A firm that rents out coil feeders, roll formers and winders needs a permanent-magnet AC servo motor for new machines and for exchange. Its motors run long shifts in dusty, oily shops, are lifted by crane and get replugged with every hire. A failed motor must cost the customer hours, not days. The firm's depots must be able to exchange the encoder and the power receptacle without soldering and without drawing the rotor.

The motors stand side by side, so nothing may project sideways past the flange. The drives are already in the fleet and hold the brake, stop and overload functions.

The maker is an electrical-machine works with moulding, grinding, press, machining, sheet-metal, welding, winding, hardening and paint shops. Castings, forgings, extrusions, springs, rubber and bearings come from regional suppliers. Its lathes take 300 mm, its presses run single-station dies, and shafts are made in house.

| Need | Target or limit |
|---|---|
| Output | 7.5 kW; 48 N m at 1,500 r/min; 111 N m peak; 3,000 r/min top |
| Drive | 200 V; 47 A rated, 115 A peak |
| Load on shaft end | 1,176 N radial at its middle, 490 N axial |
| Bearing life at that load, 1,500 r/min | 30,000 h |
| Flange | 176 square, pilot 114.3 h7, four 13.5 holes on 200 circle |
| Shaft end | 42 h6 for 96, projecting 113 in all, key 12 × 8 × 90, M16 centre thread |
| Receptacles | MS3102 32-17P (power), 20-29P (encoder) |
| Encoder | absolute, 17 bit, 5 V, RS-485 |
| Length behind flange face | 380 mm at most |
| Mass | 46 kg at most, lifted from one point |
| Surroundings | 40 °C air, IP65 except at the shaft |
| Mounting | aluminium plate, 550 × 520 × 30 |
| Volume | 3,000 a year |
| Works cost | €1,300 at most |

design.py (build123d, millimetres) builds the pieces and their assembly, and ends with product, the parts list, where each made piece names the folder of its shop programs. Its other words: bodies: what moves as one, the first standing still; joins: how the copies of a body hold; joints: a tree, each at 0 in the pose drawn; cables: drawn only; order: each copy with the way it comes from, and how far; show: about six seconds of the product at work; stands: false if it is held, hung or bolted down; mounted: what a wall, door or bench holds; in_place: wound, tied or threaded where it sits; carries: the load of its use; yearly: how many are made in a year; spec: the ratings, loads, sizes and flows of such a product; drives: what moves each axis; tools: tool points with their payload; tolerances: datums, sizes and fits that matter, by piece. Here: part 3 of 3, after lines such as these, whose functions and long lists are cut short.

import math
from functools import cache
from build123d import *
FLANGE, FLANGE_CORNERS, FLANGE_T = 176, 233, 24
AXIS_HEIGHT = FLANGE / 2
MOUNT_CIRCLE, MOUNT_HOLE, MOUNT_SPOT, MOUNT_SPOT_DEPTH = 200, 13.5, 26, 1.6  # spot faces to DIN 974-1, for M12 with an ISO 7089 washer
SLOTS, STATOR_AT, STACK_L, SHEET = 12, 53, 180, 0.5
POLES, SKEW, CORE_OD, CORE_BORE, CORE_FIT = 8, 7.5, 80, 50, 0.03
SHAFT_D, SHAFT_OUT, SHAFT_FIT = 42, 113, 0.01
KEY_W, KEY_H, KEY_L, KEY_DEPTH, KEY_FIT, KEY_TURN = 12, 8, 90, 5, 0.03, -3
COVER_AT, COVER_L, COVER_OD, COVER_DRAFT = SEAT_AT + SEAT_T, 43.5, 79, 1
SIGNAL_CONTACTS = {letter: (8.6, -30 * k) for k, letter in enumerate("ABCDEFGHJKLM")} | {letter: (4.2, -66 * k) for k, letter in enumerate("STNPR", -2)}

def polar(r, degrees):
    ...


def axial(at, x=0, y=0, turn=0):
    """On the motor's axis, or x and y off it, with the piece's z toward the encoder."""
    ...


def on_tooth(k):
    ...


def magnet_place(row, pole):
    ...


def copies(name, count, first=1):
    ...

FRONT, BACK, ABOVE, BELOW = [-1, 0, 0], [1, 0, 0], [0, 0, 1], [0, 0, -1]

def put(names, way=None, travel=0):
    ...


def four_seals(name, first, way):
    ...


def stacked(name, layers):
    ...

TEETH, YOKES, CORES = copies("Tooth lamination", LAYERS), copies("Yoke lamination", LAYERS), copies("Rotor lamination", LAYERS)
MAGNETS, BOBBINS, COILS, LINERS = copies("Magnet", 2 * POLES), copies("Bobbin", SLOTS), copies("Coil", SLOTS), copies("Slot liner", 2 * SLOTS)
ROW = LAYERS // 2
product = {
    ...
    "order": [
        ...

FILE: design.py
        {"group": "box", "steps": [put("Terminal box-1"), put("Grommet-1", BELOW, 15), put("Lead socket-1", ABOVE, 75), put(copies("Socket screw", 2), BELOW, 15)]},
        {"group": "seat", "steps": [put("Encoder seat-1"), put("Seat ring-1", FRONT, 10), put("Seat ring-2", BACK, 10)]},
        stacked("teeth", TEETH),
        stacked("yoke", YOKES),
        *[{"group": f"pole {k + 1}", "steps": [put(BOBBINS[k]), {"put": [COILS[k]], "in_place": "wound"},
                                               *[put(LINERS[2 * k + side], list(on_tooth(k).x_axis.direction * (1 - 2 * side)), 15) for side in (0, 1)]]} for k in range(SLOTS)],
        {"group": "stator", "steps": [put("@teeth"), *[put(f"@pole {k + 1}", [0, *polar(1, 360 / SLOTS * k)], 30) for k in range(SLOTS)], put("@yoke", BACK, 200)]},
        stacked("front row", CORES[:ROW]),
        stacked("rear row", CORES[ROW:]),
        {"group": "shaft", "steps": [put("Shaft-1"), put("Core shaft-1", BACK, 15)]},
        {"group": "rotor", "steps": [
            put("@shaft"), put("Balance ring-1", BACK, 270), put("@front row", BACK, 265), put("@rear row", BACK, 175),
            *[put(name, list(magnet_place(k // POLES, k % POLES).x_axis.direction), 15) for k, name in enumerate(MAGNETS)],
            put("Balance ring-2", BACK, 85), {"put": ["Magnet wrap-1"], "in_place": "wound"},
            put("Retainer-1", FRONT, 155), put(["Front bearing inner-1", "Front bearing outer-1"], FRONT, 150), put("Shaft circlip-1", FRONT, 130),
            put(["Rear bearing inner-1", "Rear bearing outer-1"], BACK, 55),
            put("@front bracket", FRONT, 150), *four_seals("Bonded seal", 1, FRONT), put(copies("Retainer screw", 4), FRONT, 45), put("Shaft seal-1", FRONT, 125)]},
        {"group": "lid", "steps": [
            put("Lid-1"), put(copies("Clinch nut", 4), BELOW, 10), put("Power gasket-1", ABOVE, 10), put(copies("Serrated washer", 4), ABOVE, 10),
            put(["Power receptacle-1", "Power insert-1", *copies("Power pin", 4)], ABOVE, 30), *four_seals("Small seal", 5, ABOVE), put([*copies("Power screw", 3), "Bond screw-1"], ABOVE, 35),
            put("Bond lug-1", BELOW, 20), put("Bond washer-1", BELOW, 20), put("Bond nut-1", BELOW, 20)]},
        {"group": "cover", "steps": [
            put("Encoder cover-1"), put("Signal gasket-1", ABOVE, 30),
            put(["Signal receptacle-1", "Signal insert-1", *copies("Signal pin", len(SIGNAL_CONTACTS))], ABOVE, 40), put(copies("Signal screw", 4), ABOVE, 35)]},
        {"group": "encoder", "steps": [put(["Encoder body-1", "Encoder hub-1"]), put("Encoder spring-1", FRONT, 10), put(copies("Spring screw", 2), FRONT, 15)]},
        put("Housing-1"), put("@stator", FRONT, 230), put("Bracket dowel-1", FRONT, 10), put("Bracket dowel-2", BACK, 10),
        put("@rotor", FRONT, 300), put(copies("Front screw", 4), FRONT, 40),
        put("Wave washer-1", BACK, 40), put("@rear bracket", BACK, 55), put(copies("Rear screw", 4), BACK, 35),
        put("Box gasket-1", ABOVE, 10), put(copies("Stop washer", 4), ABOVE, 10),
        put("@box", ABOVE, 15), put(copies("Lock washer", 4), ABOVE, 75), put(copies("Box screw", 4), ABOVE, 85),
        put("Earth spacer-1", ABOVE, 75), put("Earth lug-1", ABOVE, 75), put("Lock washer-5", ABOVE, 75), put("Earth screw-1", ABOVE, 85),
        put("Lid gasket-1", ABOVE, 10), put("Lead plug-1", ABOVE, 75), put("@lid", ABOVE, 25), *four_seals("Small seal", 1, ABOVE), put(copies("Lid screw", 4), ABOVE, 35),
        put("@seat", BACK, 30), put("@encoder", BACK, 20), put("Hub screw-1", BACK, 30), put("Encoder cap-1", BACK, 10), put(copies("Foot screw", 2), BACK, 40),
        put("Harness plug-1", ABOVE, 12), put("@cover", BACK, 35), put(copies("Cover screw", 4), BACK, 55),
        put("Seat gasket-1", ABOVE, 10), put("Eyebolt seat-1", ABOVE, 10), *four_seals("Bonded seal", 5, ABOVE), put(copies("Seat screw", 4), ABOVE, 35), put("Eyebolt-1", ABOVE, 20),
        put("Key-1", list(axial(0, turn=KEY_TURN).y_axis.direction), 10), put("Nameplate-1", ABOVE, 10),
    ],
    "show": [
        {"move": {"shaft": 90}, "seconds": 0.8},
        {"move": {"shaft": -90}, "seconds": 1},
        {"move": {"shaft": 990}, "seconds": 3, "steady": True},
        {"move": {"shaft": 1080}, "seconds": 1.2},
    ],
    "stands": False,
    "mounted": ["Front bracket-1"],
    "carries": [{"on": ["Shaft-1"], "newtons": 1176}],
    "spec": {
        "size": [SHAFT_OUT + COVER_AT + COVER_L, FLANGE, AXIS_HEIGHT + 183],
        "grams": 41000,
        "volts": 200,
        "watts": 7500,
        "ip": 65,
        "mates": [["Front bracket-1", f"PCD {MOUNT_CIRCLE}"]],
        "loads": [{"on": "Shaft-1", "newtons": 1176, "way": BELOW, "at": [-SHAFT_OUT / 2, 0, AXIS_HEIGHT]},
                  {"on": "Shaft-1", "newtons": 490, "way": BACK, "at": [-SHAFT_OUT, 0, AXIS_HEIGHT]},
                  {"joint": "shaft", "newton_metres": 111},
                  {"on": "Eyebolt-1", "newtons": 410, "way": ABOVE}],
    },
}
